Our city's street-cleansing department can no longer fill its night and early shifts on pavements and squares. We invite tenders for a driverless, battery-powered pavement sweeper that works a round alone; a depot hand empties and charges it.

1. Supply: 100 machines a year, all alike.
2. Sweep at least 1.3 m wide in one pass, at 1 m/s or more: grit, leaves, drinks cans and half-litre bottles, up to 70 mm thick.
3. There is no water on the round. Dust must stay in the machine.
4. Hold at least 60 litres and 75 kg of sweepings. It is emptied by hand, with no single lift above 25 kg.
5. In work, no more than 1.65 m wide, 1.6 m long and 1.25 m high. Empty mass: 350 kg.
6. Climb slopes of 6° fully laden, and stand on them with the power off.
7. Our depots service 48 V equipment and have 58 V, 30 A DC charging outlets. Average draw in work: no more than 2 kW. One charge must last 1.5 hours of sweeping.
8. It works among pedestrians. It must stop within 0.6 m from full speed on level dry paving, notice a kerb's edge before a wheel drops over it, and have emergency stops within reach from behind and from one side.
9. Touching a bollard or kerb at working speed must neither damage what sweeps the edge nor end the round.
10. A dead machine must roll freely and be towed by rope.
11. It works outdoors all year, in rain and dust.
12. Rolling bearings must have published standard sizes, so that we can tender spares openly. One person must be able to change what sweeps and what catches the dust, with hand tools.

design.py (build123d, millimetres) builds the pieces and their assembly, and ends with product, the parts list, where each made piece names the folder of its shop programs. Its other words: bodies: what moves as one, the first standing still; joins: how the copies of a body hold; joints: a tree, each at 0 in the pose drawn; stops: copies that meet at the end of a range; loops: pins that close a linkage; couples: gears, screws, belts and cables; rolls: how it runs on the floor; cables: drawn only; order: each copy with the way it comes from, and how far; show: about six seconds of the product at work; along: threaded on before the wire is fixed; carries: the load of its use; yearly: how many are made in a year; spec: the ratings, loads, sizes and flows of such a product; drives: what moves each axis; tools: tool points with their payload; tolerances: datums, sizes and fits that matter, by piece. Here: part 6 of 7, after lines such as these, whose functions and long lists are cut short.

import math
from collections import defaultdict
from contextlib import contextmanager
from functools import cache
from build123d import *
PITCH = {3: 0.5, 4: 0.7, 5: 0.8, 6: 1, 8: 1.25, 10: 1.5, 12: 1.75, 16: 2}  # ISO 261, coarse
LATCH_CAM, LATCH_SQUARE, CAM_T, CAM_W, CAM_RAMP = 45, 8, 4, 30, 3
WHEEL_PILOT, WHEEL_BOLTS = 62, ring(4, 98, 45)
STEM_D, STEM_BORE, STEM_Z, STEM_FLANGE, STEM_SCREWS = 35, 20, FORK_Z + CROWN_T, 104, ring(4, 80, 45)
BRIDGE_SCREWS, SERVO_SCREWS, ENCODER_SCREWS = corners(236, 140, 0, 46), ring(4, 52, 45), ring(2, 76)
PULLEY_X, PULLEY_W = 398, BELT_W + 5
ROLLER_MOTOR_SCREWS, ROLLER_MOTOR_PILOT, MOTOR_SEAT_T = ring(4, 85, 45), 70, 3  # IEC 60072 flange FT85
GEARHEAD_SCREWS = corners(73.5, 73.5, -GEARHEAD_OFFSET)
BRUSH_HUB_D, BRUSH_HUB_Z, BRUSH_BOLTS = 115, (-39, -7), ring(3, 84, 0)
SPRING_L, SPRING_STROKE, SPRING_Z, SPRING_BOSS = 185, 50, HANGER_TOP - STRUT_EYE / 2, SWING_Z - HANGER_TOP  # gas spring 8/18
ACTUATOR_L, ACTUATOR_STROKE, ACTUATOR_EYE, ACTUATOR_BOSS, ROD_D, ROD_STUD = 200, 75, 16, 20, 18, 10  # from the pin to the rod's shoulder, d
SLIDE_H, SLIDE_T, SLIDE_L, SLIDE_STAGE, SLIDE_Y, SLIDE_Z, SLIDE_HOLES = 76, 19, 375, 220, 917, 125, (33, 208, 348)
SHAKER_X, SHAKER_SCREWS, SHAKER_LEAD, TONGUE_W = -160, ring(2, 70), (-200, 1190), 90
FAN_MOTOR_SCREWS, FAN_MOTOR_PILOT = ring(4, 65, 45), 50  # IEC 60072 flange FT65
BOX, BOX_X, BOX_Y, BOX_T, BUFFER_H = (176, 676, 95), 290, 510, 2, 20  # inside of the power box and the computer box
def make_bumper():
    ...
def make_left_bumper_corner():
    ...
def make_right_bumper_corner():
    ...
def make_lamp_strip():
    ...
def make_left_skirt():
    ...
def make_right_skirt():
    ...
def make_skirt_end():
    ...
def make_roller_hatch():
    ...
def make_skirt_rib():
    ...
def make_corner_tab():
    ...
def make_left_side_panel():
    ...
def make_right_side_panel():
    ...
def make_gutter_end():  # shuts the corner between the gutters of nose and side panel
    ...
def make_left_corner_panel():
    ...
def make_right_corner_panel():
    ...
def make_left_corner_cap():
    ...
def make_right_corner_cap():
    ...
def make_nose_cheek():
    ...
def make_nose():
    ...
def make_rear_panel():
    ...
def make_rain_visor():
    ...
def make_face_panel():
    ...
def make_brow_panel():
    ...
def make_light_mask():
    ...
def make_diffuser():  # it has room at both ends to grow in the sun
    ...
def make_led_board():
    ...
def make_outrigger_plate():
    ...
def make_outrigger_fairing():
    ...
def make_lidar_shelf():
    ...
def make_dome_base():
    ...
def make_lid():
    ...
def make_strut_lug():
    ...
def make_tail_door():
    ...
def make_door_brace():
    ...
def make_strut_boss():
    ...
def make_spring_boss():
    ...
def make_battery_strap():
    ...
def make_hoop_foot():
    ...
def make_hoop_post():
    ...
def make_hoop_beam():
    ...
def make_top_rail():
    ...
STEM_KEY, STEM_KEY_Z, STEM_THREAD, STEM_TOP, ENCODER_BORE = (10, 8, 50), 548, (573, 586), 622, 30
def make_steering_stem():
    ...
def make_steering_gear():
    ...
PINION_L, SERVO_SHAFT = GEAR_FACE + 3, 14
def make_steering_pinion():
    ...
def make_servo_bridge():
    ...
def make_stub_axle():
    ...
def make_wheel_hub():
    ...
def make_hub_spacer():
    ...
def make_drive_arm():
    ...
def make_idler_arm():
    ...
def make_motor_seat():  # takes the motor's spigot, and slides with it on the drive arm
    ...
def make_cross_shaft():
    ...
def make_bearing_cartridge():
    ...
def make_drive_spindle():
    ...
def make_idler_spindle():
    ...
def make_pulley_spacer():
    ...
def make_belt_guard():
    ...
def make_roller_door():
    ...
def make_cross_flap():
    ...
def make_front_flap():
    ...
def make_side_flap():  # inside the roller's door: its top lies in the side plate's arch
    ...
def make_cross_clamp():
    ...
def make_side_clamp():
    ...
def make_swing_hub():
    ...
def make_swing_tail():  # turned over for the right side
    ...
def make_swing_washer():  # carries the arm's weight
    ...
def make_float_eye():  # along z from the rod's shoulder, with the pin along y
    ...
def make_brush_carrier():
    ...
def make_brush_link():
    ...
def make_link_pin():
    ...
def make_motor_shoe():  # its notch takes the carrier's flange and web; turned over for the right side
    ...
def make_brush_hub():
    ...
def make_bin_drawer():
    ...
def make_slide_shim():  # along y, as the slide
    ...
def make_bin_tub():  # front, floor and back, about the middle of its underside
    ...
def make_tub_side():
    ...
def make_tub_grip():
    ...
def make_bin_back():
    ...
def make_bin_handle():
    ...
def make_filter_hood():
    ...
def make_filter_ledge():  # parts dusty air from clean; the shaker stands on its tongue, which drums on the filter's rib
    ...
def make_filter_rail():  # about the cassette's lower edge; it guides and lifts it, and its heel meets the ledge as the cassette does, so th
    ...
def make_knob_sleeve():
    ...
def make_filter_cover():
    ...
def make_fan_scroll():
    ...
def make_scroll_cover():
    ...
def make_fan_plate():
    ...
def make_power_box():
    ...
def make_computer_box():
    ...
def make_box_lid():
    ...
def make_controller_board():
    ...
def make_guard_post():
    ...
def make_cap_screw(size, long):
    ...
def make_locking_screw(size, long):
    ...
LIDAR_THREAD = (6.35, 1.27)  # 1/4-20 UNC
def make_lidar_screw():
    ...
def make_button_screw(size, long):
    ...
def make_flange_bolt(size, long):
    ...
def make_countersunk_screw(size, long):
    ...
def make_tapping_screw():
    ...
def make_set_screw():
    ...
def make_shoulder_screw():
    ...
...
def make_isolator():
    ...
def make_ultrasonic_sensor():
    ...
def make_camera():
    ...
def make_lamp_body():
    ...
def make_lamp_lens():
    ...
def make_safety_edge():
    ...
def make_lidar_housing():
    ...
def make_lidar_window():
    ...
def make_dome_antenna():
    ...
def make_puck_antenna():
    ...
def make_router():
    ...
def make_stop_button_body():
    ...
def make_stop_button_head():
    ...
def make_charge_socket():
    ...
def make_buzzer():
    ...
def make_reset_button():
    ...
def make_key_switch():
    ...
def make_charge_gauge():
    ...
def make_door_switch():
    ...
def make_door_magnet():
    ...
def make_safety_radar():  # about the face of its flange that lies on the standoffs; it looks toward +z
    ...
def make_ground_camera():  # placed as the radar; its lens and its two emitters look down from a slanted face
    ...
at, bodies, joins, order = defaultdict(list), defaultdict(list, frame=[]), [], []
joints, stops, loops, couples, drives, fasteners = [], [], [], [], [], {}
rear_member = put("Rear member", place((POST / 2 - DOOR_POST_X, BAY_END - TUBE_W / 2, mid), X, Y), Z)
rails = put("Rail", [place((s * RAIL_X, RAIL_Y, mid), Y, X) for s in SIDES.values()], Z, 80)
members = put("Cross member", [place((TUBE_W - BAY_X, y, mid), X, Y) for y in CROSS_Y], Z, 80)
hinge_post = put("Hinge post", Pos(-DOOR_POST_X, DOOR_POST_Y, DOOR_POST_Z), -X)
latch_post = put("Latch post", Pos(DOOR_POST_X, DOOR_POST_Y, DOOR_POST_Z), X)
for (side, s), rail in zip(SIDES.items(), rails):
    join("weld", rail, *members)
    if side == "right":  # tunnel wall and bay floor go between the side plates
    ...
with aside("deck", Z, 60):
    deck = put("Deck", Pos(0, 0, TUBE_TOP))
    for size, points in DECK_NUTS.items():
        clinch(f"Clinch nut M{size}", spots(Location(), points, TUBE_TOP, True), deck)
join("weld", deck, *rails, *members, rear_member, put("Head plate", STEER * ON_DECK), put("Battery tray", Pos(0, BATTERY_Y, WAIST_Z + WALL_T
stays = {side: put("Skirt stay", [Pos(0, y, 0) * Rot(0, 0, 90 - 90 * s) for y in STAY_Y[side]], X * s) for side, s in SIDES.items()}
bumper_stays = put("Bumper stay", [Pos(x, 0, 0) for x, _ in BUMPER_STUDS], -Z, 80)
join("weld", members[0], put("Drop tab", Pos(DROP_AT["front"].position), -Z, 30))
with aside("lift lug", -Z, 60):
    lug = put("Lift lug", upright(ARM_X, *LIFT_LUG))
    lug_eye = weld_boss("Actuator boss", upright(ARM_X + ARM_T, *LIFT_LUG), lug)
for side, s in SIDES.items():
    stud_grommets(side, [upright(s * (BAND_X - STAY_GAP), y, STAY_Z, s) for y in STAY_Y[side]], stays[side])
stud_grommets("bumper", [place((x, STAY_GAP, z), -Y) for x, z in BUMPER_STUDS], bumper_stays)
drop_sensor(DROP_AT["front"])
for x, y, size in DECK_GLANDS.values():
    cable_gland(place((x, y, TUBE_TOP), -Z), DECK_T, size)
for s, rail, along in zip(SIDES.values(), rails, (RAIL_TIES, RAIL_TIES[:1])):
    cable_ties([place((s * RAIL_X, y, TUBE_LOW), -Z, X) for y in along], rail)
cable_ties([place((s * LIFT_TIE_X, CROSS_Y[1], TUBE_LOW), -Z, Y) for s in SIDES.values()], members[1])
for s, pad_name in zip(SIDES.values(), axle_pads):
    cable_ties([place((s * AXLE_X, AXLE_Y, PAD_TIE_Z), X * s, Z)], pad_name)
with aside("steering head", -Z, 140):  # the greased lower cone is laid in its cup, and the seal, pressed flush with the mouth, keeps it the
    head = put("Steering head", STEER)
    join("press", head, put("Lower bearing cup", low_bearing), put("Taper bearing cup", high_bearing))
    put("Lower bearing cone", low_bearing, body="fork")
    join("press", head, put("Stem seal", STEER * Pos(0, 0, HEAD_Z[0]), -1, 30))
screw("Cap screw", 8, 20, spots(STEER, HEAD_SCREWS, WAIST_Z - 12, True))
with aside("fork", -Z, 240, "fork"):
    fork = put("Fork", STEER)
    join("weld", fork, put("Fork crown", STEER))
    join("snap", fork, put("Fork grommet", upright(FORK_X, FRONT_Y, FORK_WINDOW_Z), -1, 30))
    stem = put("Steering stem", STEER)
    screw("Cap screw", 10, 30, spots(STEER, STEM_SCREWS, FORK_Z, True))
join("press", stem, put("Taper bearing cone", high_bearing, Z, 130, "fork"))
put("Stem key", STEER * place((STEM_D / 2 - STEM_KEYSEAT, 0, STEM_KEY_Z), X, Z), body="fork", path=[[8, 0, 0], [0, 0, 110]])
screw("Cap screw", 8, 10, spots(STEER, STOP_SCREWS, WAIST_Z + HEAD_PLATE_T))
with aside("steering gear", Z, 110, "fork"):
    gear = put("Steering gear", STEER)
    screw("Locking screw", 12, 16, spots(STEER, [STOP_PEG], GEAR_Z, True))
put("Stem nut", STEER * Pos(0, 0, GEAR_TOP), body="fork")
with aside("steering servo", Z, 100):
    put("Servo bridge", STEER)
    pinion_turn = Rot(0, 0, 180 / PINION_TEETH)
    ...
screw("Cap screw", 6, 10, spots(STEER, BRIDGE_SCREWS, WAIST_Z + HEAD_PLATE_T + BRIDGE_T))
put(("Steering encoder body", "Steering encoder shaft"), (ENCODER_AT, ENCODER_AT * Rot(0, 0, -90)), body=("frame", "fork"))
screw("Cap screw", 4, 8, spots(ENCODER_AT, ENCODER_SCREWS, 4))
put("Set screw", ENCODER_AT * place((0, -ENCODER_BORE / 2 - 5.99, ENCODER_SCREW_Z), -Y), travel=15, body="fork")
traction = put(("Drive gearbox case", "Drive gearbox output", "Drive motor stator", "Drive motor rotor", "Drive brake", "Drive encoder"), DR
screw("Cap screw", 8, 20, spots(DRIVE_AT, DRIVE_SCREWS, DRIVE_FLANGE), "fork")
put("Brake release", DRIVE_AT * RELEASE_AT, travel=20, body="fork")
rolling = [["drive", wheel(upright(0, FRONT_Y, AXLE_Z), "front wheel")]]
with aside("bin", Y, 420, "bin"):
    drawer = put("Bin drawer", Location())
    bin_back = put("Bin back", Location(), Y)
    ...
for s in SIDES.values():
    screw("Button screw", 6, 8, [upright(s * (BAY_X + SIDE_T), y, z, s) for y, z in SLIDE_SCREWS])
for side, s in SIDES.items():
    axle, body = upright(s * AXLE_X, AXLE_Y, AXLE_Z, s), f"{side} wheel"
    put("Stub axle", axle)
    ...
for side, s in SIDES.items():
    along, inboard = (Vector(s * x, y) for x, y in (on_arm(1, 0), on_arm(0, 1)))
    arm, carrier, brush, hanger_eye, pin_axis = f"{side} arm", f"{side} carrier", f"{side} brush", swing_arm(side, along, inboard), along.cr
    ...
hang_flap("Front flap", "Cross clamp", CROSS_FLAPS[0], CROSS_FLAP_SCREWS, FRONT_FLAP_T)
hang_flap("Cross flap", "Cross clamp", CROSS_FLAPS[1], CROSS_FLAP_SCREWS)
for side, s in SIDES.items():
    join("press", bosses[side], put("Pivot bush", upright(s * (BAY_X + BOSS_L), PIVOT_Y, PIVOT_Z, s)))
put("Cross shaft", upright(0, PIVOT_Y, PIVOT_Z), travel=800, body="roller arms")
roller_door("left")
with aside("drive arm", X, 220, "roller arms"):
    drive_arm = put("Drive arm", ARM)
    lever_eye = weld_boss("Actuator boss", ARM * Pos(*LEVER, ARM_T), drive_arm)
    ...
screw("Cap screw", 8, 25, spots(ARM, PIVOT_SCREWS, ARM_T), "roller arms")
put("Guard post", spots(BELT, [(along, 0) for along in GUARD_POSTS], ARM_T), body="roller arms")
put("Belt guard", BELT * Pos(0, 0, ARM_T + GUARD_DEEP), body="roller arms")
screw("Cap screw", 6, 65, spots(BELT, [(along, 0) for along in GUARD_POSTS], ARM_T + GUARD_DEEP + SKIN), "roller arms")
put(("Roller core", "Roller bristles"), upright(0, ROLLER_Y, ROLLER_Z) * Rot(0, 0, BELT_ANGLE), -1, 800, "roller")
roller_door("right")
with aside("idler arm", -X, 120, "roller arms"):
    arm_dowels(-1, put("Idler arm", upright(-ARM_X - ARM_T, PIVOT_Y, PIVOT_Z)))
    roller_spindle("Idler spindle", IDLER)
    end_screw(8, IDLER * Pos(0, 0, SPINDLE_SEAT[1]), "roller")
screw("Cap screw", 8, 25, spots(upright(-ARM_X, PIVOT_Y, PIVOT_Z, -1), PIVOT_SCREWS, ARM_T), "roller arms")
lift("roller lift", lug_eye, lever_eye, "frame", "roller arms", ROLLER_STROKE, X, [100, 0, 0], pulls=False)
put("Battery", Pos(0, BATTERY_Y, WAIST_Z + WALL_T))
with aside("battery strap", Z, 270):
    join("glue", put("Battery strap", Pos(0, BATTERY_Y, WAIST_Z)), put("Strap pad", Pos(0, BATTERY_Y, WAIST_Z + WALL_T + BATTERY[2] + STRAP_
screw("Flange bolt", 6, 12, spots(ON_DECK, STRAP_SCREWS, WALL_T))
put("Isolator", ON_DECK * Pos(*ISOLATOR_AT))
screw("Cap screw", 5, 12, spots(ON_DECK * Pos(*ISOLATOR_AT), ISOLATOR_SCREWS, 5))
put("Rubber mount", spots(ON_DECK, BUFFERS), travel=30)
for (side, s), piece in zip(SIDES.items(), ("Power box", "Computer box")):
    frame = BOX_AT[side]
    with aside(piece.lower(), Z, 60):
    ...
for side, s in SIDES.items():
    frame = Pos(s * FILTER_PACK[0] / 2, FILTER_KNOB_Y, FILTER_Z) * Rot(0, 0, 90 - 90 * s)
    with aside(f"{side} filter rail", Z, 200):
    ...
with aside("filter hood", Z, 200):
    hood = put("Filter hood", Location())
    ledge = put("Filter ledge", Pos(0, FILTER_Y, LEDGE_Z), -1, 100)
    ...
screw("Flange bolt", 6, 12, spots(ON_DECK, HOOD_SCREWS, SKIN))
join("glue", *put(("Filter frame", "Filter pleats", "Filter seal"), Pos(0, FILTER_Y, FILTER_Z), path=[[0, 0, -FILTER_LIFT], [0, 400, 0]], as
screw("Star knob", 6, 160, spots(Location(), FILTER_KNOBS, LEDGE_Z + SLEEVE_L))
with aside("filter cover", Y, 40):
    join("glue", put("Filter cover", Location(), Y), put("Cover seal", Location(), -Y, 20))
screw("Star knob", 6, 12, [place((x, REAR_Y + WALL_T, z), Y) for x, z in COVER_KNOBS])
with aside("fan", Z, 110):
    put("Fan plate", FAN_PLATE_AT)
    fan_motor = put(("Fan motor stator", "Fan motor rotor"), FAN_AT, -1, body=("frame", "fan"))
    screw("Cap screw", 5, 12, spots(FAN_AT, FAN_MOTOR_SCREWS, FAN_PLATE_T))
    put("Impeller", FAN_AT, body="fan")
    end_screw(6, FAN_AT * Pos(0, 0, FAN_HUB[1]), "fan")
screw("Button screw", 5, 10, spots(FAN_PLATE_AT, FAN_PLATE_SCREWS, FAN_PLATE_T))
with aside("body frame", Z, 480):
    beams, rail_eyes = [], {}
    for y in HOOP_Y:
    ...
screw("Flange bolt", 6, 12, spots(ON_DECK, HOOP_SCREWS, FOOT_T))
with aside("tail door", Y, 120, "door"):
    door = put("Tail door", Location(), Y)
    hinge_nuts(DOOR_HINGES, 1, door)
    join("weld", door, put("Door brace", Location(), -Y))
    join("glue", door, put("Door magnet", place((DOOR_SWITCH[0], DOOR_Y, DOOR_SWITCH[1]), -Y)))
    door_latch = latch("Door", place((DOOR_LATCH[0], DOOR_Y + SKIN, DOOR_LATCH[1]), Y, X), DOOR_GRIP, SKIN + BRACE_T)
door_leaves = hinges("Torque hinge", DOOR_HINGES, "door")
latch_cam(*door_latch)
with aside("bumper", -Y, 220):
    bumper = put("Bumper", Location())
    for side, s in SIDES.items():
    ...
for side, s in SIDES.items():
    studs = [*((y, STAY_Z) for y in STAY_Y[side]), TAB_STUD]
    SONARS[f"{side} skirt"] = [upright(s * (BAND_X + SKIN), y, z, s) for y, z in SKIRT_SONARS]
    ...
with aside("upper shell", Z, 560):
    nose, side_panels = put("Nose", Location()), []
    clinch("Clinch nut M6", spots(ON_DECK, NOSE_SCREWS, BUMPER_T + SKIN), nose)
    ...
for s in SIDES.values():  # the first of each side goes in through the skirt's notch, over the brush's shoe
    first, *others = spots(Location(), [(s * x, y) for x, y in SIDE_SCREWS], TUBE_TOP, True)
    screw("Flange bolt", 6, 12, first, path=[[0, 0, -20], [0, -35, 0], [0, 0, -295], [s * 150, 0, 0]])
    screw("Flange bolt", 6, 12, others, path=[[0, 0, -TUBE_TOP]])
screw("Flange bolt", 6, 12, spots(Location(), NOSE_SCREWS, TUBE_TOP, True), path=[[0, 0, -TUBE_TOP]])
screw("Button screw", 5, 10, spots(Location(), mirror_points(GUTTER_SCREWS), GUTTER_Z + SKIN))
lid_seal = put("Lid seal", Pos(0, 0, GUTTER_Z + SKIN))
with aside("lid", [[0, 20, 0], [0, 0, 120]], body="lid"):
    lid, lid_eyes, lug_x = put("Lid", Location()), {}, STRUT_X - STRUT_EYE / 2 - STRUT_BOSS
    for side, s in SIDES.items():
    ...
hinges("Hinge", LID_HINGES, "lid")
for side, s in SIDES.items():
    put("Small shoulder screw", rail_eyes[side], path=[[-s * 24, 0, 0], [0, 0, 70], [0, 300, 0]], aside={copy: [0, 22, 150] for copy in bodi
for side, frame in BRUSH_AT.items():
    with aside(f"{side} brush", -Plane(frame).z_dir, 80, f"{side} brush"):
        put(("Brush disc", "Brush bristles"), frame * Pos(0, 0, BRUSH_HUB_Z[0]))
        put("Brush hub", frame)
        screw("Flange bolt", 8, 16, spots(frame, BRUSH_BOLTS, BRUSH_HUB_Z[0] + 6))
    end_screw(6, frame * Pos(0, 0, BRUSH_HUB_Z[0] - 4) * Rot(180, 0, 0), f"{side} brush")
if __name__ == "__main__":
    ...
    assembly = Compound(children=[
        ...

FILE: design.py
        *[spot * make_steering_stem() for spot in at["Steering stem"]],  # Steering stem
        *[spot * make_cap_screw(10, 30) for spot in at["Cap screw M10x30"]],  # Cap screw M10x30
        *[spot * make_stem_seal() for spot in at["Stem seal"]],  # Stem seal
        *[spot * make_taper_bearing_cone() for spot in at["Taper bearing cone"]],  # Taper bearing cone
        *[spot * make_stem_key() for spot in at["Stem key"]],  # Stem key
        *[spot * make_cap_screw(8, 10) for spot in at["Cap screw M8x10"]],  # Cap screw M8x10
        *[spot * make_steering_gear() for spot in at["Steering gear"]],  # Steering gear
        *[spot * make_locking_screw(12, 16) for spot in at["Locking screw M12x16"]],  # Locking screw M12x16
        *[spot * make_stem_nut() for spot in at["Stem nut"]],  # Stem nut
        *[spot * make_servo_bridge() for spot in at["Servo bridge"]],  # Servo bridge
        *[spot * make_servo_gearbox() for spot in at["Servo gearbox"]],  # Servo gearbox
        *[spot * make_servo_motor() for spot in at["Servo motor"]],  # Servo motor
        *[spot * make_servo_shaft() for spot in at["Servo shaft"]],  # Servo shaft
        *[spot * make_cap_screw(5, 12) for spot in at["Cap screw M5x12"]],  # Cap screw M5x12
        *[spot * make_steering_pinion() for spot in at["Steering pinion"]],  # Steering pinion
        *[spot * make_end_washer_m6() for spot in at["End washer M6"]],  # End washer M6
        *[spot * make_locking_screw(6, 12) for spot in at["Locking screw M6x12"]],  # Locking screw M6x12
        *[spot * make_cap_screw(6, 10) for spot in at["Cap screw M6x10"]],  # Cap screw M6x10
        *[spot * make_steering_encoder_body() for spot in at["Steering encoder body"]],  # Steering encoder body
        *[spot * make_steering_encoder_shaft() for spot in at["Steering encoder shaft"]],  # Steering encoder shaft
        *[spot * make_cap_screw(4, 8) for spot in at["Cap screw M4x8"]],  # Cap screw M4x8
        *[spot * make_set_screw() for spot in at["Set screw"]],  # Set screw
        *[spot * make_drive_gearbox_case() for spot in at["Drive gearbox case"]],  # Drive gearbox case
        *[spot * make_drive_gearbox_output() for spot in at["Drive gearbox output"]],  # Drive gearbox output
        *[spot * make_drive_motor_stator() for spot in at["Drive motor stator"]],  # Drive motor stator
        *[spot * make_drive_motor_rotor() for spot in at["Drive motor rotor"]],  # Drive motor rotor
        *[spot * make_drive_brake() for spot in at["Drive brake"]],  # Drive brake
        *[spot * make_drive_encoder() for spot in at["Drive encoder"]],  # Drive encoder
        *[spot * make_brake_release() for spot in at["Brake release"]],  # Brake release
        *[spot * make_tyre() for spot in at["Tyre"]],  # Tyre
        *[spot * make_wheel_rim() for spot in at["Wheel rim"]],  # Wheel rim
        *[spot * make_flange_bolt(10, 16) for spot in at["Flange bolt M10x16"]],  # Flange bolt M10x16
        *[spot * make_stub_axle() for spot in at["Stub axle"]],  # Stub axle
        *[spot * make_hub_brake_body() for spot in at["Hub brake body"]],  # Hub brake body
        *[spot * make_hub_brake_disc() for spot in at["Hub brake disc"]],  # Hub brake disc
        *[spot * make_cap_screw(6, 65) for spot in at["Cap screw M6x65"]],  # Cap screw M6x65
        *[spot * make_wheel_hub() for spot in at["Wheel hub"]],  # Wheel hub
        *[spot * make_wheel_bearing_outer() for spot in at["Wheel bearing outer"]],  # Wheel bearing outer
        *[spot * make_wheel_bearing_inner() for spot in at["Wheel bearing inner"]],  # Wheel bearing inner
        *[spot * make_hub_spacer() for spot in at["Hub spacer"]],  # Hub spacer
        *[spot * make_hub_circlip() for spot in at["Hub circlip"]],  # Hub circlip
        *[spot * make_hub_seal() for spot in at["Hub seal"]],  # Hub seal
        *[spot * make_axle_washer() for spot in at["Axle washer"]],  # Axle washer
        *[spot * make_axle_nut() for spot in at["Axle nut"]],  # Axle nut
        *[spot * make_hub_cap() for spot in at["Hub cap"]],  # Hub cap
        *[spot * make_locking_screw(10, 16) for spot in at["Locking screw M10x16"]],  # Locking screw M10x16
        *[spot * make_swing_tail() for spot in at["Swing tail"]],  # Swing tail
        *[spot * make_swing_hub() for spot in at["Swing hub"]],  # Swing hub
        *[spot * make_swing_washer() for spot in at["Swing washer"]],  # Swing washer
        *[spot * make_locking_screw(10, 20) for spot in at["Locking screw M10x20"]],  # Locking screw M10x20
        *[spot * make_swing_spring() for spot in at["Swing spring"]],  # Swing spring
        *[spot * make_swing_spring_rod() for spot in at["Swing spring rod"]],  # Swing spring rod
        *[spot * make_spring_boss() for spot in at["Spring boss"]],  # Spring boss
        *[spot * make_brush_link() for spot in at["Brush link"]],  # Brush link
        *[spot * make_link_bush() for spot in at["Link bush"]],  # Link bush
        *[spot * make_link_pin() for spot in at["Link pin"]],  # Link pin
        *[spot * make_e_clip() for spot in at["E clip"]],  # E clip
        *[spot * make_motor_shoe() for spot in at["Motor shoe"]],  # Motor shoe
        *[spot * make_brush_carrier() for spot in at["Brush carrier"]],  # Brush carrier
        *[spot * make_brush_gearhead() for spot in at["Brush gearhead"]],  # Brush gearhead
        *[spot * make_brush_motor() for spot in at["Brush motor"]],  # Brush motor
        *[spot * make_brush_shaft() for spot in at["Brush shaft"]],  # Brush shaft
        *[spot * make_locking_screw(6, 16) for spot in at["Locking screw M6x16"]],  # Locking screw M6x16
        *[spot * make_actuator_housing() for spot in at["Actuator housing"]],  # Actuator housing
        *[spot * make_actuator_rod() for spot in at["Actuator rod"]],  # Actuator rod
        *[spot * make_float_eye() for spot in at["Float eye"]],  # Float eye
        *[spot * make_float_bush() for spot in at["Float bush"]],  # Float bush
        *[spot * make_shoulder_screw() for spot in at["Shoulder screw"]],  # Shoulder screw
        *[spot * make_brush_disc() for spot in at["Brush disc"]],  # Brush disc
        *[spot * make_brush_bristles() for spot in at["Brush bristles"]],  # Brush bristles
        *[spot * make_brush_hub() for spot in at["Brush hub"]],  # Brush hub
        *[spot * make_flange_bolt(8, 16) for spot in at["Flange bolt M8x16"]],  # Flange bolt M8x16
        *[spot * make_cross_flap() for spot in at["Cross flap"]],  # Cross flap
        *[spot * make_front_flap() for spot in at["Front flap"]],  # Front flap
        *[spot * make_cross_clamp() for spot in at["Cross clamp"]],  # Cross clamp
        *[spot * make_button_screw(5, 10) for spot in at["Button screw M5x10"]],  # Button screw M5x10
        *[spot * make_pivot_bush() for spot in at["Pivot bush"]],  # Pivot bush
        *[spot * make_cross_shaft() for spot in at["Cross shaft"]],  # Cross shaft
        *[spot * make_dowel_pin() for spot in at["Dowel pin"]],  # Dowel pin
        *[spot * make_roller_door() for spot in at["Roller door"]],  # Roller door
        *[spot * make_side_flap() for spot in at["Side flap"]],  # Side flap
        *[spot * make_side_clamp() for spot in at["Side clamp"]],  # Side clamp
        *[spot * make_button_screw(6, 10) for spot in at["Button screw M6x10"]],  # Button screw M6x10
        *[spot * make_drive_arm() for spot in at["Drive arm"]],  # Drive arm
        *[spot * make_bearing_cartridge() for spot in at["Bearing cartridge"]],  # Bearing cartridge
        *[spot * make_roller_bearing_outer() for spot in at["Roller bearing outer"]],  # Roller bearing outer
        *[spot * make_roller_bearing_inner() for spot in at["Roller bearing inner"]],  # Roller bearing inner
        *[spot * make_cartridge_circlip() for spot in at["Cartridge circlip"]],  # Cartridge circlip
        *[spot * make_drive_spindle() for spot in at["Drive spindle"]],  # Drive spindle
        *[spot * make_motor_seat() for spot in at["Motor seat"]],  # Motor seat
        *[spot * make_button_screw(6, 20) for spot in at["Button screw M6x20"]],  # Button screw M6x20
        *[spot * make_roller_motor_stator() for spot in at["Roller motor stator"]],  # Roller motor stator
        *[spot * make_roller_motor_rotor() for spot in at["Roller motor rotor"]],  # Roller motor rotor
        *[spot * make_pulley_spacer() for spot in at["Pulley spacer"]],  # Pulley spacer
        *[spot * make_spindle_key() for spot in at["Spindle key"]],  # Spindle key
        *[spot * make_motor_pulley() for spot in at["Motor pulley"]],  # Motor pulley
        *[spot * make_roller_pulley() for spot in at["Roller pulley"]],  # Roller pulley
        *[spot * make_end_washer_m8() for spot in at["End washer M8"]],  # End washer M8
        *[spot * make_locking_screw(8, 16) for spot in at["Locking screw M8x16"]],  # Locking screw M8x16
        *[spot * make_timing_belt() for spot in at["Timing belt"]],  # Timing belt
        *[spot * make_cap_screw(8, 25) for spot in at["Cap screw M8x25"]],  # Cap screw M8x25
        *[spot * make_guard_post() for spot in at["Guard post"]],  # Guard post
        *[spot * make_belt_guard() for spot in at["Belt guard"]],  # Belt guard
        *[spot * make_roller_core() for spot in at["Roller core"]],  # Roller core
        *[spot * make_roller_bristles() for spot in at["Roller bristles"]],  # Roller bristles
        *[spot * make_star_knob(6, 12) for spot in at["Star knob M6x12"]],  # Star knob M6x12
        *[spot * make_idler_arm() for spot in at["Idler arm"]],  # Idler arm
        *[spot * make_idler_spindle() for spot in at["Idler spindle"]],  # Idler spindle
        *[spot * make_bin_drawer() for spot in at["Bin drawer"]],  # Bin drawer
        *[spot * make_slide_outer() for spot in at["Slide outer"]],  # Slide outer
        *[spot * make_slide_middle() for spot in at["Slide middle"]],  # Slide middle
        *[spot * make_slide_inner() for spot in at["Slide inner"]],  # Slide inner
        *[spot * make_lock_slide_outer() for spot in at["Lock slide outer"]],  # Lock slide outer
        *[spot * make_lock_slide_middle() for spot in at["Lock slide middle"]],  # Lock slide middle
        *[spot * make_lock_slide_inner() for spot in at["Lock slide inner"]],  # Lock slide inner
        *[spot * make_lock_slide_lever() for spot in at["Lock slide lever"]],  # Lock slide lever
        *[spot * make_slide_shim() for spot in at["Slide shim"]],  # Slide shim
        *[spot * make_countersunk_screw(5, 12) for spot in at["Countersunk screw M5x12"]],  # Countersunk screw M5x12
        *[spot * make_bin_tub() for spot in at["Bin tub"]],  # Bin tub
        *[spot * make_tub_side() for spot in at["Tub side"]],  # Tub side
        *[spot * make_tub_grip() for spot in at["Tub grip"]],  # Tub grip
        *[spot * make_bin_back() for spot in at["Bin back"]],  # Bin back
        *[spot * make_bin_handle() for spot in at["Bin handle"]],  # Bin handle
        *[spot * make_bin_seal() for spot in at["Bin seal"]],  # Bin seal
        *[spot * make_bin_buffer() for spot in at["Bin buffer"]],  # Bin buffer
        *[spot * make_buffer_nut() for spot in at["Buffer nut"]],  # Buffer nut
        *[spot * make_battery() for spot in at["Battery"]],  # Battery
        *[spot * make_battery_strap() for spot in at["Battery strap"]],  # Battery strap
        *[spot * make_strap_pad() for spot in at["Strap pad"]],  # Strap pad
        *[spot * make_flange_bolt(6, 12) for spot in at["Flange bolt M6x12"]],  # Flange bolt M6x12
        *[spot * make_isolator() for spot in at["Isolator"]],  # Isolator
        *[spot * make_rubber_mount() for spot in at["Rubber mount"]],  # Rubber mount
        *[spot * make_power_box() for spot in at["Power box"]],  # Power box
        *[spot * make_clinch_nut_m4() for spot in at["Clinch nut M4"]],  # Clinch nut M4
        *[spot * make_box_grommet() for spot in at["Box grommet"]],  # Box grommet
        *[spot * make_box_fan() for spot in at["Box fan"]],  # Box fan
        *[spot * make_cap_screw(4, 20) for spot in at["Cap screw M4x20"]],  # Cap screw M4x20
        *[spot * make_button_screw(6, 8) for spot in at["Button screw M6x8"]],  # Button screw M6x8
        *[spot * make_unit("Brush driver") for spot in at["Brush driver"]],  # Brush driver
        *[spot * make_unit("Traction driver") for spot in at["Traction driver"]],  # Traction driver
        *[spot * make_unit("Roller driver") for spot in at["Roller driver"]],  # Roller driver
        *[spot * make_unit("Distribution block") for spot in at["Distribution block"]],  # Distribution block
        *[spot * make_unit("Contactor") for spot in at["Contactor"]],  # Contactor
        *[spot * make_unit("Fuse holder") for spot in at["Fuse holder"]],  # Fuse holder
        *[spot * make_box_lid() for spot in at["Box lid"]],  # Box lid
        *[spot * make_computer_box() for spot in at["Computer box"]],  # Computer box
        *[spot * make_clinch_standoff() for spot in at["Clinch standoff"]],  # Clinch standoff
        *[spot * make_unit("Computer") for spot in at["Computer"]],  # Computer
        *[spot * make_unit("Navigation unit") for spot in at["Navigation unit"]],  # Navigation unit
        *[spot * make_unit("Safety relay") for spot in at["Safety relay"]],  # Safety relay
        *[spot * make_unit("Converter 24 V") for spot in at["Converter 24 V"]],  # Converter 24 V
        *[spot * make_unit("Converter 12 V") for spot in at["Converter 12 V"]],  # Converter 12 V
        *[spot * make_controller_board() for spot in at["Controller board"]],  # Controller board
        *[spot * make_cap_screw(3, 6) for spot in at["Cap screw M3x6"]],  # Cap screw M3x6
        *[spot * make_filter_frame() for spot in at["Filter frame"]],  # Filter frame
        *[spot * make_filter_pleats() for spot in at["Filter pleats"]],  # Filter pleats
        *[spot * make_filter_seal() for spot in at["Filter seal"]],  # Filter seal
        *[spot * make_shaker_motor() for spot in at["Shaker motor"]],  # Shaker motor
        *[spot * make_shaker_weight() for spot in at["Shaker weight"]],  # Shaker weight
        *[spot * make_filter_hood() for spot in at["Filter hood"]],  # Filter hood
        *[spot * make_filter_ledge() for spot in at["Filter ledge"]],  # Filter ledge
        *[spot * make_knob_sleeve() for spot in at["Knob sleeve"]],  # Knob sleeve
        *[spot * make_filter_rail() for spot in at["Filter rail"]],  # Filter rail
        *[spot * make_star_knob(6, 160) for spot in at["Star knob M6x160"]],  # Star knob M6x160
        *[spot * make_filter_cover() for spot in at["Filter cover"]],  # Filter cover
        *[spot * make_cover_seal() for spot in at["Cover seal"]],  # Cover seal
        *[spot * make_fan_scroll() for spot in at["Fan scroll"]],  # Fan scroll
        *[spot * make_scroll_cover() for spot in at["Scroll cover"]],  # Scroll cover
        *[spot * make_fan_plate() for spot in at["Fan plate"]],  # Fan plate
        *[spot * make_fan_motor_stator() for spot in at["Fan motor stator"]],  # Fan motor stator
        *[spot * make_fan_motor_rotor() for spot in at["Fan motor rotor"]],  # Fan motor rotor
        *[spot * make_impeller() for spot in at["Impeller"]],  # Impeller
        *[spot * make_hoop_foot() for spot in at["Hoop foot"]],  # Hoop foot
        *[spot * make_hoop_post() for spot in at["Hoop post"]],  # Hoop post
        *[spot * make_hoop_beam() for spot in at["Hoop beam"]],  # Hoop beam
        *[spot * make_top_rail() for spot in at["Top rail"]],  # Top rail
        *[spot * make_strut_boss() for spot in at["Strut boss"]],  # Strut boss
        *[spot * make_tail_door() for spot in at["Tail door"]],  # Tail door
        *[spot * make_door_brace() for spot in at["Door brace"]],  # Door brace
        *[spot * make_door_magnet() for spot in at["Door magnet"]],  # Door magnet
        *[spot * make_torque_hinge_fixed_leaf() for spot in at["Torque hinge fixed leaf"]],  # Torque hinge fixed leaf
        *[spot * make_torque_hinge_moving_leaf() for spot in at["Torque hinge moving leaf"]],  # Torque hinge moving leaf
        *[spot * make_door_latch_housing() for spot in at["Door latch housing"]],  # Door latch housing
        *[spot * make_door_latch_spindle() for spot in at["Door latch spindle"]],  # Door latch spindle
        *[spot * make_panel_nut() for spot in at["Panel nut"]],  # Panel nut
        *[spot * make_hinge_fixed_leaf() for spot in at["Hinge fixed leaf"]],  # Hinge fixed leaf
        *[spot * make_hinge_moving_leaf() for spot in at["Hinge moving leaf"]],  # Hinge moving leaf
        *[spot * make_button_screw(4, 8) for spot in at["Button screw M4x8"]],  # Button screw M4x8
        *[spot * make_latch_cam() for spot in at["Latch cam"]],  # Latch cam
        *[spot * make_flange_bolt(5, 10) for spot in at["Flange bolt M5x10"]],  # Flange bolt M5x10
        *[spot * make_bumper() for spot in at["Bumper"]],  # Bumper
        *[spot * make_left_bumper_corner() for spot in at["Left bumper corner"]],  # Left bumper corner
        *[spot * make_corner_tab() for spot in at["Corner tab"]],  # Corner tab
        *[spot * make_right_bumper_corner() for spot in at["Right bumper corner"]],  # Right bumper corner
        *[spot * make_clinch_stud() for spot in at["Clinch stud"]],  # Clinch stud
        *[spot * make_panel_stud() for spot in at["Panel stud"]],  # Panel stud
        *[spot * make_lamp_strip() for spot in at["Lamp strip"]],  # Lamp strip
        *[spot * make_stud_nut() for spot in at["Stud nut"]],  # Stud nut
        *[spot * make_safety_edge() for spot in at["Safety edge"]],  # Safety edge
        *[spot * make_lamp_body() for spot in at["Lamp body"]],  # Lamp body
        *[spot * make_lamp_lens() for spot in at["Lamp lens"]],  # Lamp lens
        *[spot * make_lamp_nut() for spot in at["Lamp nut"]],  # Lamp nut
        *[spot * make_ultrasonic_sensor() for spot in at["Ultrasonic sensor"]],  # Ultrasonic sensor
        *[spot * make_sensor_nut() for spot in at["Sensor nut"]],  # Sensor nut
        *[spot * make_left_skirt() for spot in at["Left skirt"]],  # Left skirt
        *[spot * make_skirt_end() for spot in at["Skirt end"]],  # Skirt end
        *[spot * make_skirt_rib() for spot in at["Skirt rib"]],  # Skirt rib
        *[spot * make_right_skirt() for spot in at["Right skirt"]],  # Right skirt
        *[spot * make_roller_hatch() for spot in at["Roller hatch"]],  # Roller hatch
        *[spot * make_nose() for spot in at["Nose"]],  # Nose
        *[spot * make_left_corner_panel() for spot in at["Left corner panel"]],  # Left corner panel
        *[spot * make_left_corner_cap() for spot in at["Left corner cap"]],  # Left corner cap
        *[spot * make_left_side_panel() for spot in at["Left side panel"]],  # Left side panel
        *[spot * make_nose_cheek() for spot in at["Nose cheek"]],  # Nose cheek
        *[spot * make_right_corner_panel() for spot in at["Right corner panel"]],  # Right corner panel
        *[spot * make_right_corner_cap() for spot in at["Right corner cap"]],  # Right corner cap
        *[spot * make_right_side_panel() for spot in at["Right side panel"]],  # Right side panel
        *[spot * make_rear_panel() for spot in at["Rear panel"]],  # Rear panel
        *[spot * make_gutter_end() for spot in at["Gutter end"]],  # Gutter end
        *[spot * make_rain_visor() for spot in at["Rain visor"]],  # Rain visor
        *[spot * make_duct_seal() for spot in at["Duct seal"]],  # Duct seal
        *[spot * make_shell_fan() for spot in at["Shell fan"]],  # Shell fan

        *[spot * make_inlet_filter_holder() for spot in at["Inlet filter holder"]],  # Inlet filter holder
        *[spot * make_inlet_filter_mat() for spot in at["Inlet filter mat"]],  # Inlet filter mat
        *[spot * make_cap_screw(4, 30) for spot in at["Cap screw M4x30"]],  # Cap screw M4x30
        *[spot * make_light_mask() for spot in at["Light mask"]],  # Light mask
        *[spot * make_diffuser() for spot in at["Diffuser"]],  # Diffuser
        *[spot * make_face_panel() for spot in at["Face panel"]],  # Face panel
        *[spot * make_brow_panel() for spot in at["Brow panel"]],  # Brow panel
        *[spot * make_led_board() for spot in at["LED board"]],  # LED board
        *[spot * make_safety_radar() for spot in at["Safety radar"]],  # Safety radar
        *[spot * make_ground_camera() for spot in at["Ground camera"]],  # Ground camera
        *[spot * make_camera() for spot in at["Camera"]],  # Camera
        *[spot * make_dome_base() for spot in at["Dome base"]],  # Dome base
        *[spot * make_dome_seal() for spot in at["Dome seal"]],  # Dome seal
        *[spot * make_dome_antenna() for spot in at["Dome antenna"]],  # Dome antenna
        *[spot * make_tapping_screw() for spot in at["Tapping screw"]],  # Tapping screw
        *[spot * make_outrigger_plate() for spot in at["Outrigger plate"]],  # Outrigger plate
        *[spot * make_outrigger_fairing() for spot in at["Outrigger fairing"]],  # Outrigger fairing
        *[spot * make_lidar_shelf() for spot in at["Lidar shelf"]],  # Lidar shelf
        *[spot * make_lidar_housing() for spot in at["Lidar housing"]],  # Lidar housing
        *[spot * make_lidar_window() for spot in at["Lidar window"]],  # Lidar window
        *[spot * make_lidar_screw() for spot in at["Lidar screw"]],  # Lidar screw
        *[spot * make_cap_screw(6, 16) for spot in at["Cap screw M6x16"]],  # Cap screw M6x16
        *[spot * make_stop_button_body() for spot in at["Stop button body"]],  # Stop button body
        *[spot * make_stop_button_head() for spot in at["Stop button head"]],  # Stop button head
        *[spot * make_charge_socket() for spot in at["Charge socket"]],  # Charge socket
        *[spot * make_buzzer() for spot in at["Buzzer"]],  # Buzzer
        *[spot * make_reset_button() for spot in at["Reset button"]],  # Reset button
        *[spot * make_key_switch() for spot in at["Key switch"]],  # Key switch
        *[spot * make_charge_gauge() for spot in at["Charge gauge"]],  # Charge gauge
        *[spot * make_door_switch() for spot in at["Door switch"]],  # Door switch
        *[spot * make_lid_seal() for spot in at["Lid seal"]],  # Lid seal
        *[spot * make_lid() for spot in at["Lid"]],  # Lid
        *[spot * make_lid_pull() for spot in at["Lid pull"]],  # Lid pull
        *[spot * make_strut_lug() for spot in at["Strut lug"]],  # Strut lug
        *[spot * make_strut_boss() for spot in at["Lid boss"]],  # Lid boss
        *[spot * make_lid_latch_housing() for spot in at["Lid latch housing"]],  # Lid latch housing
        *[spot * make_lid_latch_spindle() for spot in at["Lid latch spindle"]],  # Lid latch spindle
        *[spot * make_puck_antenna() for spot in at["Puck antenna"]],  # Puck antenna
        *[spot * make_router() for spot in at["Router"]],  # Router
        *[spot * make_gas_spring_tube() for spot in at["Gas spring tube"]],  # Gas spring tube
        *[spot * make_gas_spring_rod() for spot in at["Gas spring rod"]],  # Gas spring rod
        *[spot * make_small_shoulder_screw() for spot in at["Small shoulder screw"]],  # Small shoulder screw
    ])


def made(material, finish, *names):
    return {name: {"folder": name.lower().replace(" ", "_"), "material": material, "finish": finish} for name in names}


def bought(what, material, finish, grams, **more):
    return {"bought": what, "material": material, "finish": finish, "grams": grams, **more}


def tapped(size, points, start, end):
    return [{"male": False, "d": size, "pitch": PITCH[size], "from": [x, y, start], "to": [x, y, end]} for x, y in points]


def thread(size, pitch, start, end, male=True):
    return [{"male": male, "d": size, "pitch": pitch, "from": [0, 0, start], "to": [0, 0, end]}]


def slide_threads(start, end):
    return [{"male": False, "d": 6, "pitch": PITCH[6], "from": [start, y, 0], "to": [end, y, 0]} for y in SLIDE_HOLES]


def release_thread(frame):
    return [{"male": False, "d": 8, "pitch": PITCH[8], "from": list(frame.position), "to": list((frame * Pos(0, 0, -16)).position)}]


def fastener(kind, size, long):
    grams, threads = round(0.0062 * size**2 * (long + 2.8 * size), 1), thread(size, PITCH[size], 0, -long)
    if kind == "Flange bolt":
        return bought(f"serrated hex flange bolt M{size} x {long}, class 8.8, zinc plated, DIN 6921", "steel, class 8.8", "zinc steel", grams, threads=threads)
    if kind == "Locking screw":
        return bought(f"socket cap screw M{size} x {long}, class 8.8, with locking patch DIN 267-28", "steel, class 8.8", "zinc steel", grams, threads=threads)
    if kind == "Star knob":
        return bought(f"star knob 32, M{size}x{long} stud, DIN 6336", "pa6, glass-filled", "black plastic", round(13 + 0.005 * size**2 * long), threads=threads)  # the grip and its steel stud
    return {"bought": {"Cap screw": "ISO4762", "Button screw": "ISO7380", "Countersunk screw": "ISO10642"}[kind] + f" M{size}x{long}"}


WHITE, BLACK = "#e6e5ea paint", "#1c1c1e paint"
DRIVE_UNIT = "wheel drive with planetary gearbox 40:1, brushless motor 48 V 800 W 3000 rpm, spring brake 6 N m 24 V with release switch, and encoder"
SERVO_UNIT = "integrated CAN servo motor 48 V 400 W with planetary gearbox 25:1 and bus terminator"
BRUSH_UNIT = "DC gear motor 48 V 90 W with 5GU gearbox 25:1, 120 rpm, IP54"
ACTUATOR_UNIT = f"electric linear actuator 24 V, 500 N, 15 mm/s, stroke {ACTUATOR_STROKE}, {ACTUATOR_L} from its 10 mm pin to the M8 rod end drawn in, self-locking, with end switches, IP65"
ROLLER_UNIT, FAN_UNIT = "brushless motor 48 V 800 W 2400 rpm, flange B14 FT85, shaft end 14 x 30, IP54", "brushless motor 48 V 150 W 3000 rpm, flange B14 FT65"
SLIDE_UNIT = "three-member telescopic ball slide 76 x 19, 375 long, travel 440, 200 kg a pair, with end stops"
LOCK_SLIDE_UNIT = "three-member telescopic ball slide 76 x 19, 375 long, travel 440, 200 kg a pair, lock-in and lock-out, with release lever"
HUB_BRAKE_UNIT = "spring-applied hollow-shaft holding brake 50 N m, 24 V 30 W, 165 x 56, bore 70, with release switch, IP65"
INLET_UNIT = "louvred inlet filter 200 x 150 with snap-out pleated G4 mat, IP54"
FILTER_UNIT = "pleated polyester filter cassette 500 x 350 x 80, 4 m2, with grip, shaker rib, stop rim and soft foam seal"
SWING_UNIT = f"gas spring with eyes 8/18, stroke {SPRING_STROKE}, length {SPRING_L}, 250 N, with wiper, damped outward to 0.1 m/s in any position"
DOOR_HINGE_UNIT = "torque hinge 60 x 40 x 2, 3.5 N m, stainless"
pieces = {
    **made("steel DC01", WHITE, "Bumper", "Left bumper corner", "Right bumper corner", "Lamp strip", "Left skirt", "Right skirt", "Skirt end", "Left side panel", "Right side panel", "Left corner panel", "Right corner panel", "Left corner cap", "Right corner cap", "Nose cheek", "Nose", "Rear panel", "Gutter end", "Rain visor", "Lid"),
    **made("mild steel S235", WHITE, "Strut lug", "Skirt rib", "Roller hatch", "Corner tab", "Drop tab"),
    "Lid boss": {"folder": "strut_boss", "material": "mild steel S235", "finish": WHITE},
    **made("steel DC01", BLACK, "Tail door", "Outrigger fairing", "Tunnel wall", "Bay floor", "Battery tray", "Battery strap", "Belt guard", "Roller door", "Bin drawer", "Bin back"),
    **made("steel DC01", "#8a8f94 paint", "Filter hood", "Filter cover", "Fan scroll", "Scroll cover", "Power box", "Computer box"),
    **made("mild steel S235", "#8a8f94 paint", "Filter ledge", "Knob sleeve"),
    **made("mild steel S235", BLACK, "Outrigger plate", "Rail", "Cross member", "Rear member", "Hinge post", "Latch post", "Side plate", "Axle pad", "Pivot boss", "Lift lug", "Deck", "Head plate", "Hoop foot", "Hoop post", "Hoop beam", "Top rail", "Servo bridge", "Drive arm", "Idler arm", "Brush link", "Motor shoe", "Bin handle", "Skirt stay", "Bumper stay", "Door brace", "Actuator boss", "Strut boss", "Spring boss", "Tow eye", "Swing hub"),
    **made("structural steel S355", BLACK, "Fork", "Fork crown", "Link hanger", "Brush carrier", "Swing base", "Swing post", "Swing tail"),
    **made("mild steel S235", "zinc steel", "Cross clamp", "Side clamp", "Float eye", "Swing washer", "Motor seat", "Filter rail", "Slide shim"),
    **made("steel C45", "zinc steel", "Steering stem", "Stub axle", "Wheel hub", "Cross shaft", "Drive spindle", "Idler spindle", "Link pin"),
    **made("steel C45", "blackened steel", "Steering gear", "Steering pinion"),
    **made("free-cutting steel 11SMnPb30", "zinc steel", "Hub spacer", "Pulley spacer", "Guard post"),
    **made("aluminium 6061-T6", "aluminium", "Steering head", "Bearing cartridge", "Brush hub", "Tub grip"),
    **made("aluminium 6061-T6", BLACK, "Lidar shelf"),
    **made("aluminium 5052-H32", "aluminium", "Fan plate", "Box lid", "Bin tub", "Tub side"),
    **made("acrylic", "#101014 plastic", "Face panel", "Brow panel"),
    **made("acrylic", "#12208c plastic", "Light mask"),
    **made("acrylic", "#6f9be8 plastic", "Diffuser"),
    **made("ASA", "black plastic", "Dome base"),
    **made("rubber NR", "black rubber", "Front flap", "Cross flap", "Side flap"),
    **made("FR4", "green", "Controller board", "LED board"),
    **{name: fastener(*sizes) for name, sizes in fasteners.items()},
    "Tapping screw": {"bought": "TAPPING 3.5x13"},
    "Set screw": {"bought": "ISO4026 M4x6"},
    "Axle nut": {"bought": "ISO7040 M16"},
    "Stud nut": bought("serrated flange nut M4, class 8, zinc plated", "steel, class 8", "zinc steel", 1.5, threads=thread(4, 0.7, 0, 4.6, False)),
    "Buffer nut": {"bought": "ISO4035 M8"},
    "Lidar screw": bought("button head screw 1/4-20 UNC x 3/4, stainless, with locking patch", "stainless steel 304", "stainless steel", 5, threads=thread(*LIDAR_THREAD, 0, -19.05)),
    "Sensor nut": {"bought": "ISO4035 M16x1.5"},
    "Lamp nut": {"bought": "ISO4035 M10"},
    "Clinch nut M4": {"bought": "CLINCH M4"},
    "Clinch nut M5": {"bought": "CLINCH M5"},
    "Clinch nut M6": {"bought": "CLINCH M6"},
    "Cable gland M12": bought("cable gland M12 x 1.5, long thread, cable 3 to 6.5 mm, nylon, IP68", "pa6", "light grey plastic", 4, threads=thread(12, 1.5, 0, -GLAND_THREAD)),
    "Cable gland M16": bought("cable gland M16 x 1.5, long thread, cable 4.5 to 10 mm, nylon, IP68", "pa6", "light grey plastic", 7, threads=thread(16, 1.5, 0, -GLAND_THREAD)),
    "Gland nut M12": bought("locknut M12 x 1.5, nylon", "pa6", "light grey plastic", 1, threads=thread(12, 1.5, 0, 5, False)),
    "Gland nut M16": bought("locknut M16 x 1.5, nylon", "pa6", "light grey plastic", 1.4, threads=thread(16, 1.5, 0, 5, False)),
    "Cable tie": bought("self-adhesive mount 16 x 16 with cable tie 3.6", "pa6", "black plastic", 1.2),
    "Clinch standoff": {"bought": "STANDOFF M3x12"},
    "Clinch stud": {"bought": "STUD M4x12", "finish": WHITE},
    "Panel stud": bought("self-clinching snap stud 4 x 14, for a 4 mm hole", "zinc steel", WHITE, 1.5),
    "Stud grommet": bought("push-in rubber grommet for a 9 mm hole, 9 x 4, 3 mm panel", "rubber", "black rubber", 0.7),
    "Dowel pin": {"bought": "ISO2338 6x20"},
    "E clip": {"bought": "DIN6799 8"},
    "Wheel bearing inner": bought("sealed ball bearing 6205-2RS, 25 x 52 x 15", "bearing steel 100Cr6", "ground steel", 42),
    "Wheel bearing outer": bought("sealed ball bearing 6205-2RS, 25 x 52 x 15", "bearing steel 100Cr6", "ground steel", 86),
    "Roller bearing inner": bought("sealed ball bearing 6204-2RS, 20 x 47 x 14", "bearing steel 100Cr6", "ground steel", 34),
    "Roller bearing outer": bought("sealed ball bearing 6204-2RS, 20 x 47 x 14", "bearing steel 100Cr6", "ground steel", 72),
    "Axle washer": bought("thick washer DIN 7989 M16, 30 x 8", "zinc steel", "zinc steel", 29),
    "Shoulder screw": bought("shoulder screw 10 x 16, M8, ISO 7379, 12.9, with locking patch", "steel, class 12.9", "blackened steel", 25, threads=thread(8, 1.25, 0, -13)),
    "Small shoulder screw": bought("shoulder screw 8 x 10, M6, ISO 7379, 12.9, with locking patch", "steel, class 12.9", "blackened steel", 11, threads=thread(6, 1, 0, -11)),
    "Panel nut": bought("panel nut M22 x 1.5", "zinc steel", "zinc steel", 9, threads=thread(22, 1.5, 0, 5, False)),
    "Stem nut": bought("self-locking bearing nut KM7, M35 x 1.5", "steel C45", "zinc steel", 70, threads=thread(STEM_D, 1.5, 0, 8, False)),
    "End washer M6": bought("large washer DIN 440 M6, 22 x 2", "zinc steel", "zinc steel", 5.4),
    "End washer M8": bought("large washer DIN 440 M8, 28 x 3", "zinc steel", "zinc steel", 13),
    "Stem key": bought("parallel key DIN6885 A 10 x 8 x 50, steel C45", "steel C45", "bright steel", 30),
    "Spindle key": bought("parallel key DIN6885 A 6 x 6 x 16, steel C45", "steel C45", "bright steel", 4),
    "Hub circlip": bought("bore circlip DIN 472 52 x 2, groove 55 x 2.15", "spring steel", "blackened spring steel", 9),
    "Cartridge circlip": bought("bore circlip DIN 472 47 x 1.75, groove 49.5 x 1.85", "spring steel", "blackened spring steel", 7),
    "Taper bearing cup": bought("taper roller bearing 30207, 35 x 72 x 18.25", "bearing steel 100Cr6", "ground steel", 106),
    "Taper bearing cone": bought("taper roller bearing 30207, 35 x 72 x 18.25", "bearing steel 100Cr6", "ground steel", 214),
    "Lower bearing cup": bought("taper roller bearing 32010, 50 x 80 x 20", "bearing steel 100Cr6", "ground steel", 125),
    "Lower bearing cone": bought("taper roller bearing 32010, 50 x 80 x 20", "bearing steel 100Cr6", "ground steel", 245),
    "Stem seal": bought("rotary shaft seal 60 x 80 x 8, type AS, nbr", "rubber", "black rubber", 32),
    "Hub seal": bought("rotary shaft seal 32 x 52 x 7, type AS, nbr", "rubber", "black rubber", 19),
    "Hub cap": bought("snap-in hub cap 46 for a 43 mm hole, 3 mm grip, UV-stabilised", "LDPE", "#b4b9bf plastic", 12),
    "Link bush": bought("flanged plain bush 10 x 12 x 7, flange 18, plastic", "filled pa6 with solid lubricant", "dark grey plastic", 0.6),
    "Pivot bush": bought("flanged plain bush 30 x 34 x 26, flange 42, plastic", "filled pa6 with solid lubricant", "dark grey plastic", 9),
    "Float bush": bought("plain bush 10 x 12 x 15, sintered bronze", "bronze", "bronze", 3.5),
    "Swing spring": bought(SWING_UNIT, "mild steel S235", "black paint", 75),
    "Swing spring rod": bought(SWING_UNIT, "steel C35", "chrome", 50),
    "Slide outer": bought(SLIDE_UNIT, "zinc steel", "zinc steel", 800, threads=slide_threads(*SLIDE_NUTS[0])),
    "Slide middle": bought(SLIDE_UNIT, "zinc steel", "zinc steel", 900),
    "Slide inner": bought(SLIDE_UNIT, "zinc steel", "zinc steel", 600, threads=slide_threads(*SLIDE_NUTS[1][::-1])),
    "Lock slide outer": bought(LOCK_SLIDE_UNIT, "zinc steel", "zinc steel", 800, threads=slide_threads(*SLIDE_NUTS[0])),
    "Lock slide middle": bought(LOCK_SLIDE_UNIT, "zinc steel", "zinc steel", 900),
    "Lock slide inner": bought(LOCK_SLIDE_UNIT, "zinc steel", "zinc steel", 650, threads=slide_threads(*SLIDE_NUTS[1][::-1])),
    "Lock slide lever": bought(LOCK_SLIDE_UNIT, "zinc steel", "#e2c21a paint", 35),
    "Fork grommet": bought("rubber grommet for a 40 mm hole, 40 x 32, 15 mm panel", "rubber", "black rubber", 14),
    "Box grommet": bought("rubber grommet for a 40 mm hole, 40 x 32, 2 mm panel", "rubber", "black rubber", 7),
    "Bin buffer": bought("rubber stop buffer 30 x 30 M8, one stud 20 mm", "rubber", "black rubber", 40, threads=thread(8, 1.25, 0, -20)),
    "Rubber mount": bought("rubber buffer mount 25 x 20 M6, stud 18 mm and tapped hole", "rubber on zinc steel plates", "black rubber", 28, threads=thread(6, 1, 0, -18) + thread(6, 1, BUFFER_H, BUFFER_H - 8, False)),
    "Latch cam": bought("flat cam 45 x 4 with ramps, for a quarter-turn latch with an 8 mm square", "zinc steel", "zinc steel", 40),
    "Hinge fixed leaf": bought("butt hinge 60 x 40 x 2, stainless", "stainless steel 304", "stainless steel", 32),
    "Hinge moving leaf": bought("butt hinge 60 x 40 x 2, stainless", "stainless steel 304", "stainless steel", 20),
    "Torque hinge fixed leaf": bought(DOOR_HINGE_UNIT, "stainless steel 304", "stainless steel", 68),
    "Torque hinge moving leaf": bought(DOOR_HINGE_UNIT, "stainless steel 304", "stainless steel", 32),
    "Lid pull": bought("flush pocket pull 112 x 56, bedded in sealant", "ASA", "white plastic", 26),
    "Lid latch housing": bought("quarter-turn latch M22, grip 26", "zinc die-cast", "chrome", 38, threads=thread(22, 1.5, 0, -16)),
    "Lid latch spindle": bought("quarter-turn latch M22, grip 26", "zinc die-cast", "chrome", 22, threads=tapped(5, [(0, 0)], 0.2 - LID_GRIP - CAM_T, 10 - LID_GRIP)),
    "Door latch housing": bought("quarter-turn latch M22 with locking T-handle, grip 62", "zinc die-cast", "chrome", 38, threads=thread(22, 1.5, 0, -16)),
    "Door latch spindle": bought("quarter-turn latch M22 with locking T-handle, grip 62", "zinc die-cast", "chrome", 130, threads=tapped(5, [(0, 0)], 0.2 - DOOR_GRIP - CAM_T, 10 - DOOR_GRIP)),
    "Gas spring tube": bought("gas spring with eyes 8/18, stroke 150, length 385, 200 N", "mild steel S235", "black paint", 133),
    "Gas spring rod": bought("gas spring with eyes 8/18, stroke 150, length 385, 200 N", "steel C35", "chrome", 95),
    "Lid seal": bought("self-adhesive EPDM sponge tape 10 x 6, cut from the roll", "foam", "black rubber", 25),
    "Bin seal": bought("self-adhesive EPDM sponge tape 10 x 6, cut from the roll", "foam", "black rubber", 18),
    "Duct seal": bought("self-adhesive EPDM sponge tape 10 x 6, cut from the roll", "foam", "black rubber", 3),
    "Cover seal": bought("self-adhesive EPDM sponge tape 25 x 6, cut from the roll", "foam", "black rubber", 24),
    "Strap pad": bought("self-adhesive EPDM sponge tape 50 x 6, cut from the roll", "foam", "black rubber", 11),
    "Dome seal": bought("EPDM sponge gasket 76 x 86 x 3", "foam", "black rubber", 0.5),
    "Tyre": bought("solid rubber wheel 300 x 90 on a steel rim, 4 x 98, 400 kg", "rubber", "#2a2628 rubber", 3900),
    "Wheel rim": bought("solid rubber wheel 300 x 90 on a steel rim, 4 x 98, 400 kg", "mild steel S235", "#77747a paint", 2500),
    "Brush disc": bought("sweeper side brush 520 mm, three M8 inserts", "PP", "#8c8a84 plastic", 950, threads=tapped(8, BRUSH_BOLTS, 0, -16)),
    "Brush bristles": bought("sweeper side brush 520 mm, three M8 inserts", "PA6 bristles", "#1d1d1f plastic", 900),
    "Roller core": bought("sweeper roller brush 280 x 700, hexagon sockets 22", "HDPE", "black plastic", 2100),
    "Roller bristles": bought("sweeper roller brush 280 x 700, hexagon sockets 22", "PP bristles", "#1d1d1f plastic", 2000),
    "Drive gearbox case": bought(DRIVE_UNIT, "cast iron", BLACK, 3000),
    "Drive gearbox output": bought(DRIVE_UNIT, "steel C45", "bright steel", 3500, threads=tapped(10, WHEEL_BOLTS, DRIVE_OUT, DRIVE_OUT - 14)),
    "Drive motor stator": bought(DRIVE_UNIT, "aluminium, iron and copper", BLACK, 3600),
    "Drive motor rotor": bought(DRIVE_UNIT, "steel and magnets", "bright steel", 1900),
    "Drive brake": bought(DRIVE_UNIT, "mild steel S235", "zinc steel", 1200, threads=release_thread(RELEASE_AT)),
    "Brake release": bought("release screw M8 with hexagon socket and locking patch, for a spring brake", "zinc steel", "red paint", 13, threads=thread(8, 1.25, 0, -12)),
    "Hub brake body": bought(HUB_BRAKE_UNIT, "steel, aluminium and copper", "zinc steel", 4200, threads=release_thread(HUB_RELEASE_AT)),
    "Hub brake disc": bought(HUB_BRAKE_UNIT, "aluminium with friction linings", "aluminium", 430),
    "Drive encoder": bought(DRIVE_UNIT, "PC", "black plastic", 80),
    "Servo gearbox": bought(SERVO_UNIT, "steel", "blackened steel", 900, threads=tapped(5, SERVO_SCREWS, 0, -10)),
    "Servo motor": bought(SERVO_UNIT, "aluminium, iron and copper", BLACK, 1500),
    "Servo shaft": bought(SERVO_UNIT, "steel", "bright steel", 450, threads=tapped(6, [(0, 0)], SERVO_COLLAR + PINION_L - 0.5, SERVO_COLLAR + PINION_L - 16.5)),
    "Steering encoder body": bought("hollow-shaft absolute encoder 24 V 1 W, 14 bit, two outputs, bore 30", "aluminium", "aluminium", 170),
    "Steering encoder shaft": bought("hollow-shaft absolute encoder 24 V 1 W, 14 bit, two outputs, bore 30", "stainless steel 304", "stainless steel", 170, threads=[{"male": False, "d": 4, "pitch": PITCH[4], "from": [21, 0, ENCODER_SCREW_Z], "to": [ENCODER_BORE / 2, 0, ENCODER_SCREW_Z]}]),
    "Roller motor stator": bought(ROLLER_UNIT, "aluminium, iron and copper", BLACK, 4200, threads=tapped(6, ROLLER_MOTOR_SCREWS, 0, -12)),
    "Roller motor rotor": bought(ROLLER_UNIT, "steel and magnets", "bright steel", 2000, threads=tapped(6, [(0, 0)], ROLLER_COLLAR + PULLEY_W - 0.5, ROLLER_COLLAR + PULLEY_W - 16.5)),
    "Roller pulley": bought("timing pulley HTD 5M, 72 teeth, 25 mm belt, bore 20, keyway", "aluminium", "aluminium", 780),
    "Motor pulley": bought("timing pulley HTD 5M, 18 teeth, 25 mm belt, bore 14, keyway 5 D10", "steel C45", "blackened steel", 85),
    "Timing belt": bought("timing belt round-tooth 5 mm, 25 wide, endless, 830 long, 166 teeth", "rubber", "black rubber", 72, flexible=True),
    "Brush gearhead": bought(BRUSH_UNIT, "aluminium and steel", "#2c2c2e paint", 1300, threads=tapped(6, GEARHEAD_SCREWS, 0, 14)),
    "Brush motor": bought(BRUSH_UNIT, "steel and copper", BLACK, 2300),
    "Brush shaft": bought(BRUSH_UNIT, "steel C45", "bright steel", 180, threads=tapped(6, [(0, 0)], BRUSH_HUB_Z[0] - 3.5, BRUSH_HUB_Z[0] + 12.5)),
    "Actuator housing": bought(ACTUATOR_UNIT, "aluminium and zinc", "aluminium", 750),
    "Actuator rod": bought(ACTUATOR_UNIT, "stainless steel", "chrome", 250, threads=thread(8, 1.25, 0, ROD_STUD)),
    "Fan motor stator": bought(FAN_UNIT, "aluminium, iron and copper", BLACK, 1500, threads=tapped(5, FAN_MOTOR_SCREWS, 0, -12)),
    "Fan motor rotor": bought(FAN_UNIT, "steel and magnets", "bright steel", 700, threads=tapped(6, [(0, 0)], FAN_HUB[1] - 0.5, FAN_HUB[1] - 16.5)),
    "Impeller": bought("backward-curved impeller 220, bore 14, keyway 5 D10", "PA6-GF30", "black plastic", 340),
    "Filter frame": bought(FILTER_UNIT, "PA6-GF30", "dark grey plastic", 1100),
    "Filter pleats": bought(FILTER_UNIT, "polyester fleece", "#eeeae0 plastic", 700),
    "Filter seal": bought(FILTER_UNIT, "foam", "dark grey rubber", 5),
    "Shaker motor": bought("vibration motor 24 V 30 W 3000 rpm", "steel and copper", "#2f5fa8 paint", 620, threads=tapped(5, SHAKER_SCREWS, 0, SHAKER_FOOT)),
    "Shaker weight": bought("vibration motor 24 V 30 W 3000 rpm", "steel", "bright steel", 75),
    "Box fan": bought("axial fan 80 x 15, 12 V 3 W, 55 m3/h", "PBT", "black plastic", 60),
    "Shell fan": bought("axial fan 120 x 25, 12 V 7 W, 160 m3/h, IP55", "PBT", "black plastic", 160),
    "Inlet filter holder": bought(INLET_UNIT, "ASA", "light grey plastic", 190),
    "Inlet filter mat": bought(INLET_UNIT, "polyester fleece", "#eeeae0 plastic", 30),
    "Battery": bought("lithium iron phosphate battery 48 V 80 Ah with protection, fuses, thermistors, key input and terminated CAN, IP65", "steel case", "#26364f paint", 38000),
    "Isolator": bought("battery isolator switch 48 V 200 A", "PA6-GF30", "#b5261e plastic", 300),
    "Brush driver": bought("three-channel motor driver 48 V 3 x 10 A with 12 V fan output, CAN", "aluminium", "aluminium", 550),
    "Traction driver": bought("brushless motor driver 48 V 60 A with safe torque off, encoder output and three separately fed brake outputs, CAN", "aluminium", "aluminium", 950),
    "Roller driver": bought("brushless motor driver 48 V 45 A with safe torque off, CAN", "aluminium", "aluminium", 900),
    "Distribution block": bought("two-pole fused distribution block 48 V 125 A", "PA6-GF30 V0", "grey plastic", 450),
    "Contactor": bought("DC contactor 48 V 100 A, coil 24 V 4 W, with precharge and mirror contact", "PA6-GF30 V0", "black plastic", 520),
    "Fuse holder": bought("MEGA fuse holder with fuse 58 V 100 A and a 15 A tap", "PA6-GF30 V0", "black plastic", 130),
    "Computer": bought("sealed industrial computer 12 V 45 W, with Ethernet, USB and two terminated CAN ports", "aluminium", "#2c2c2e paint", 1600),
    "Navigation unit": bought("inertial unit with two-antenna satellite receiver 12 V 3 W", "aluminium", "#c8641e paint", 180),
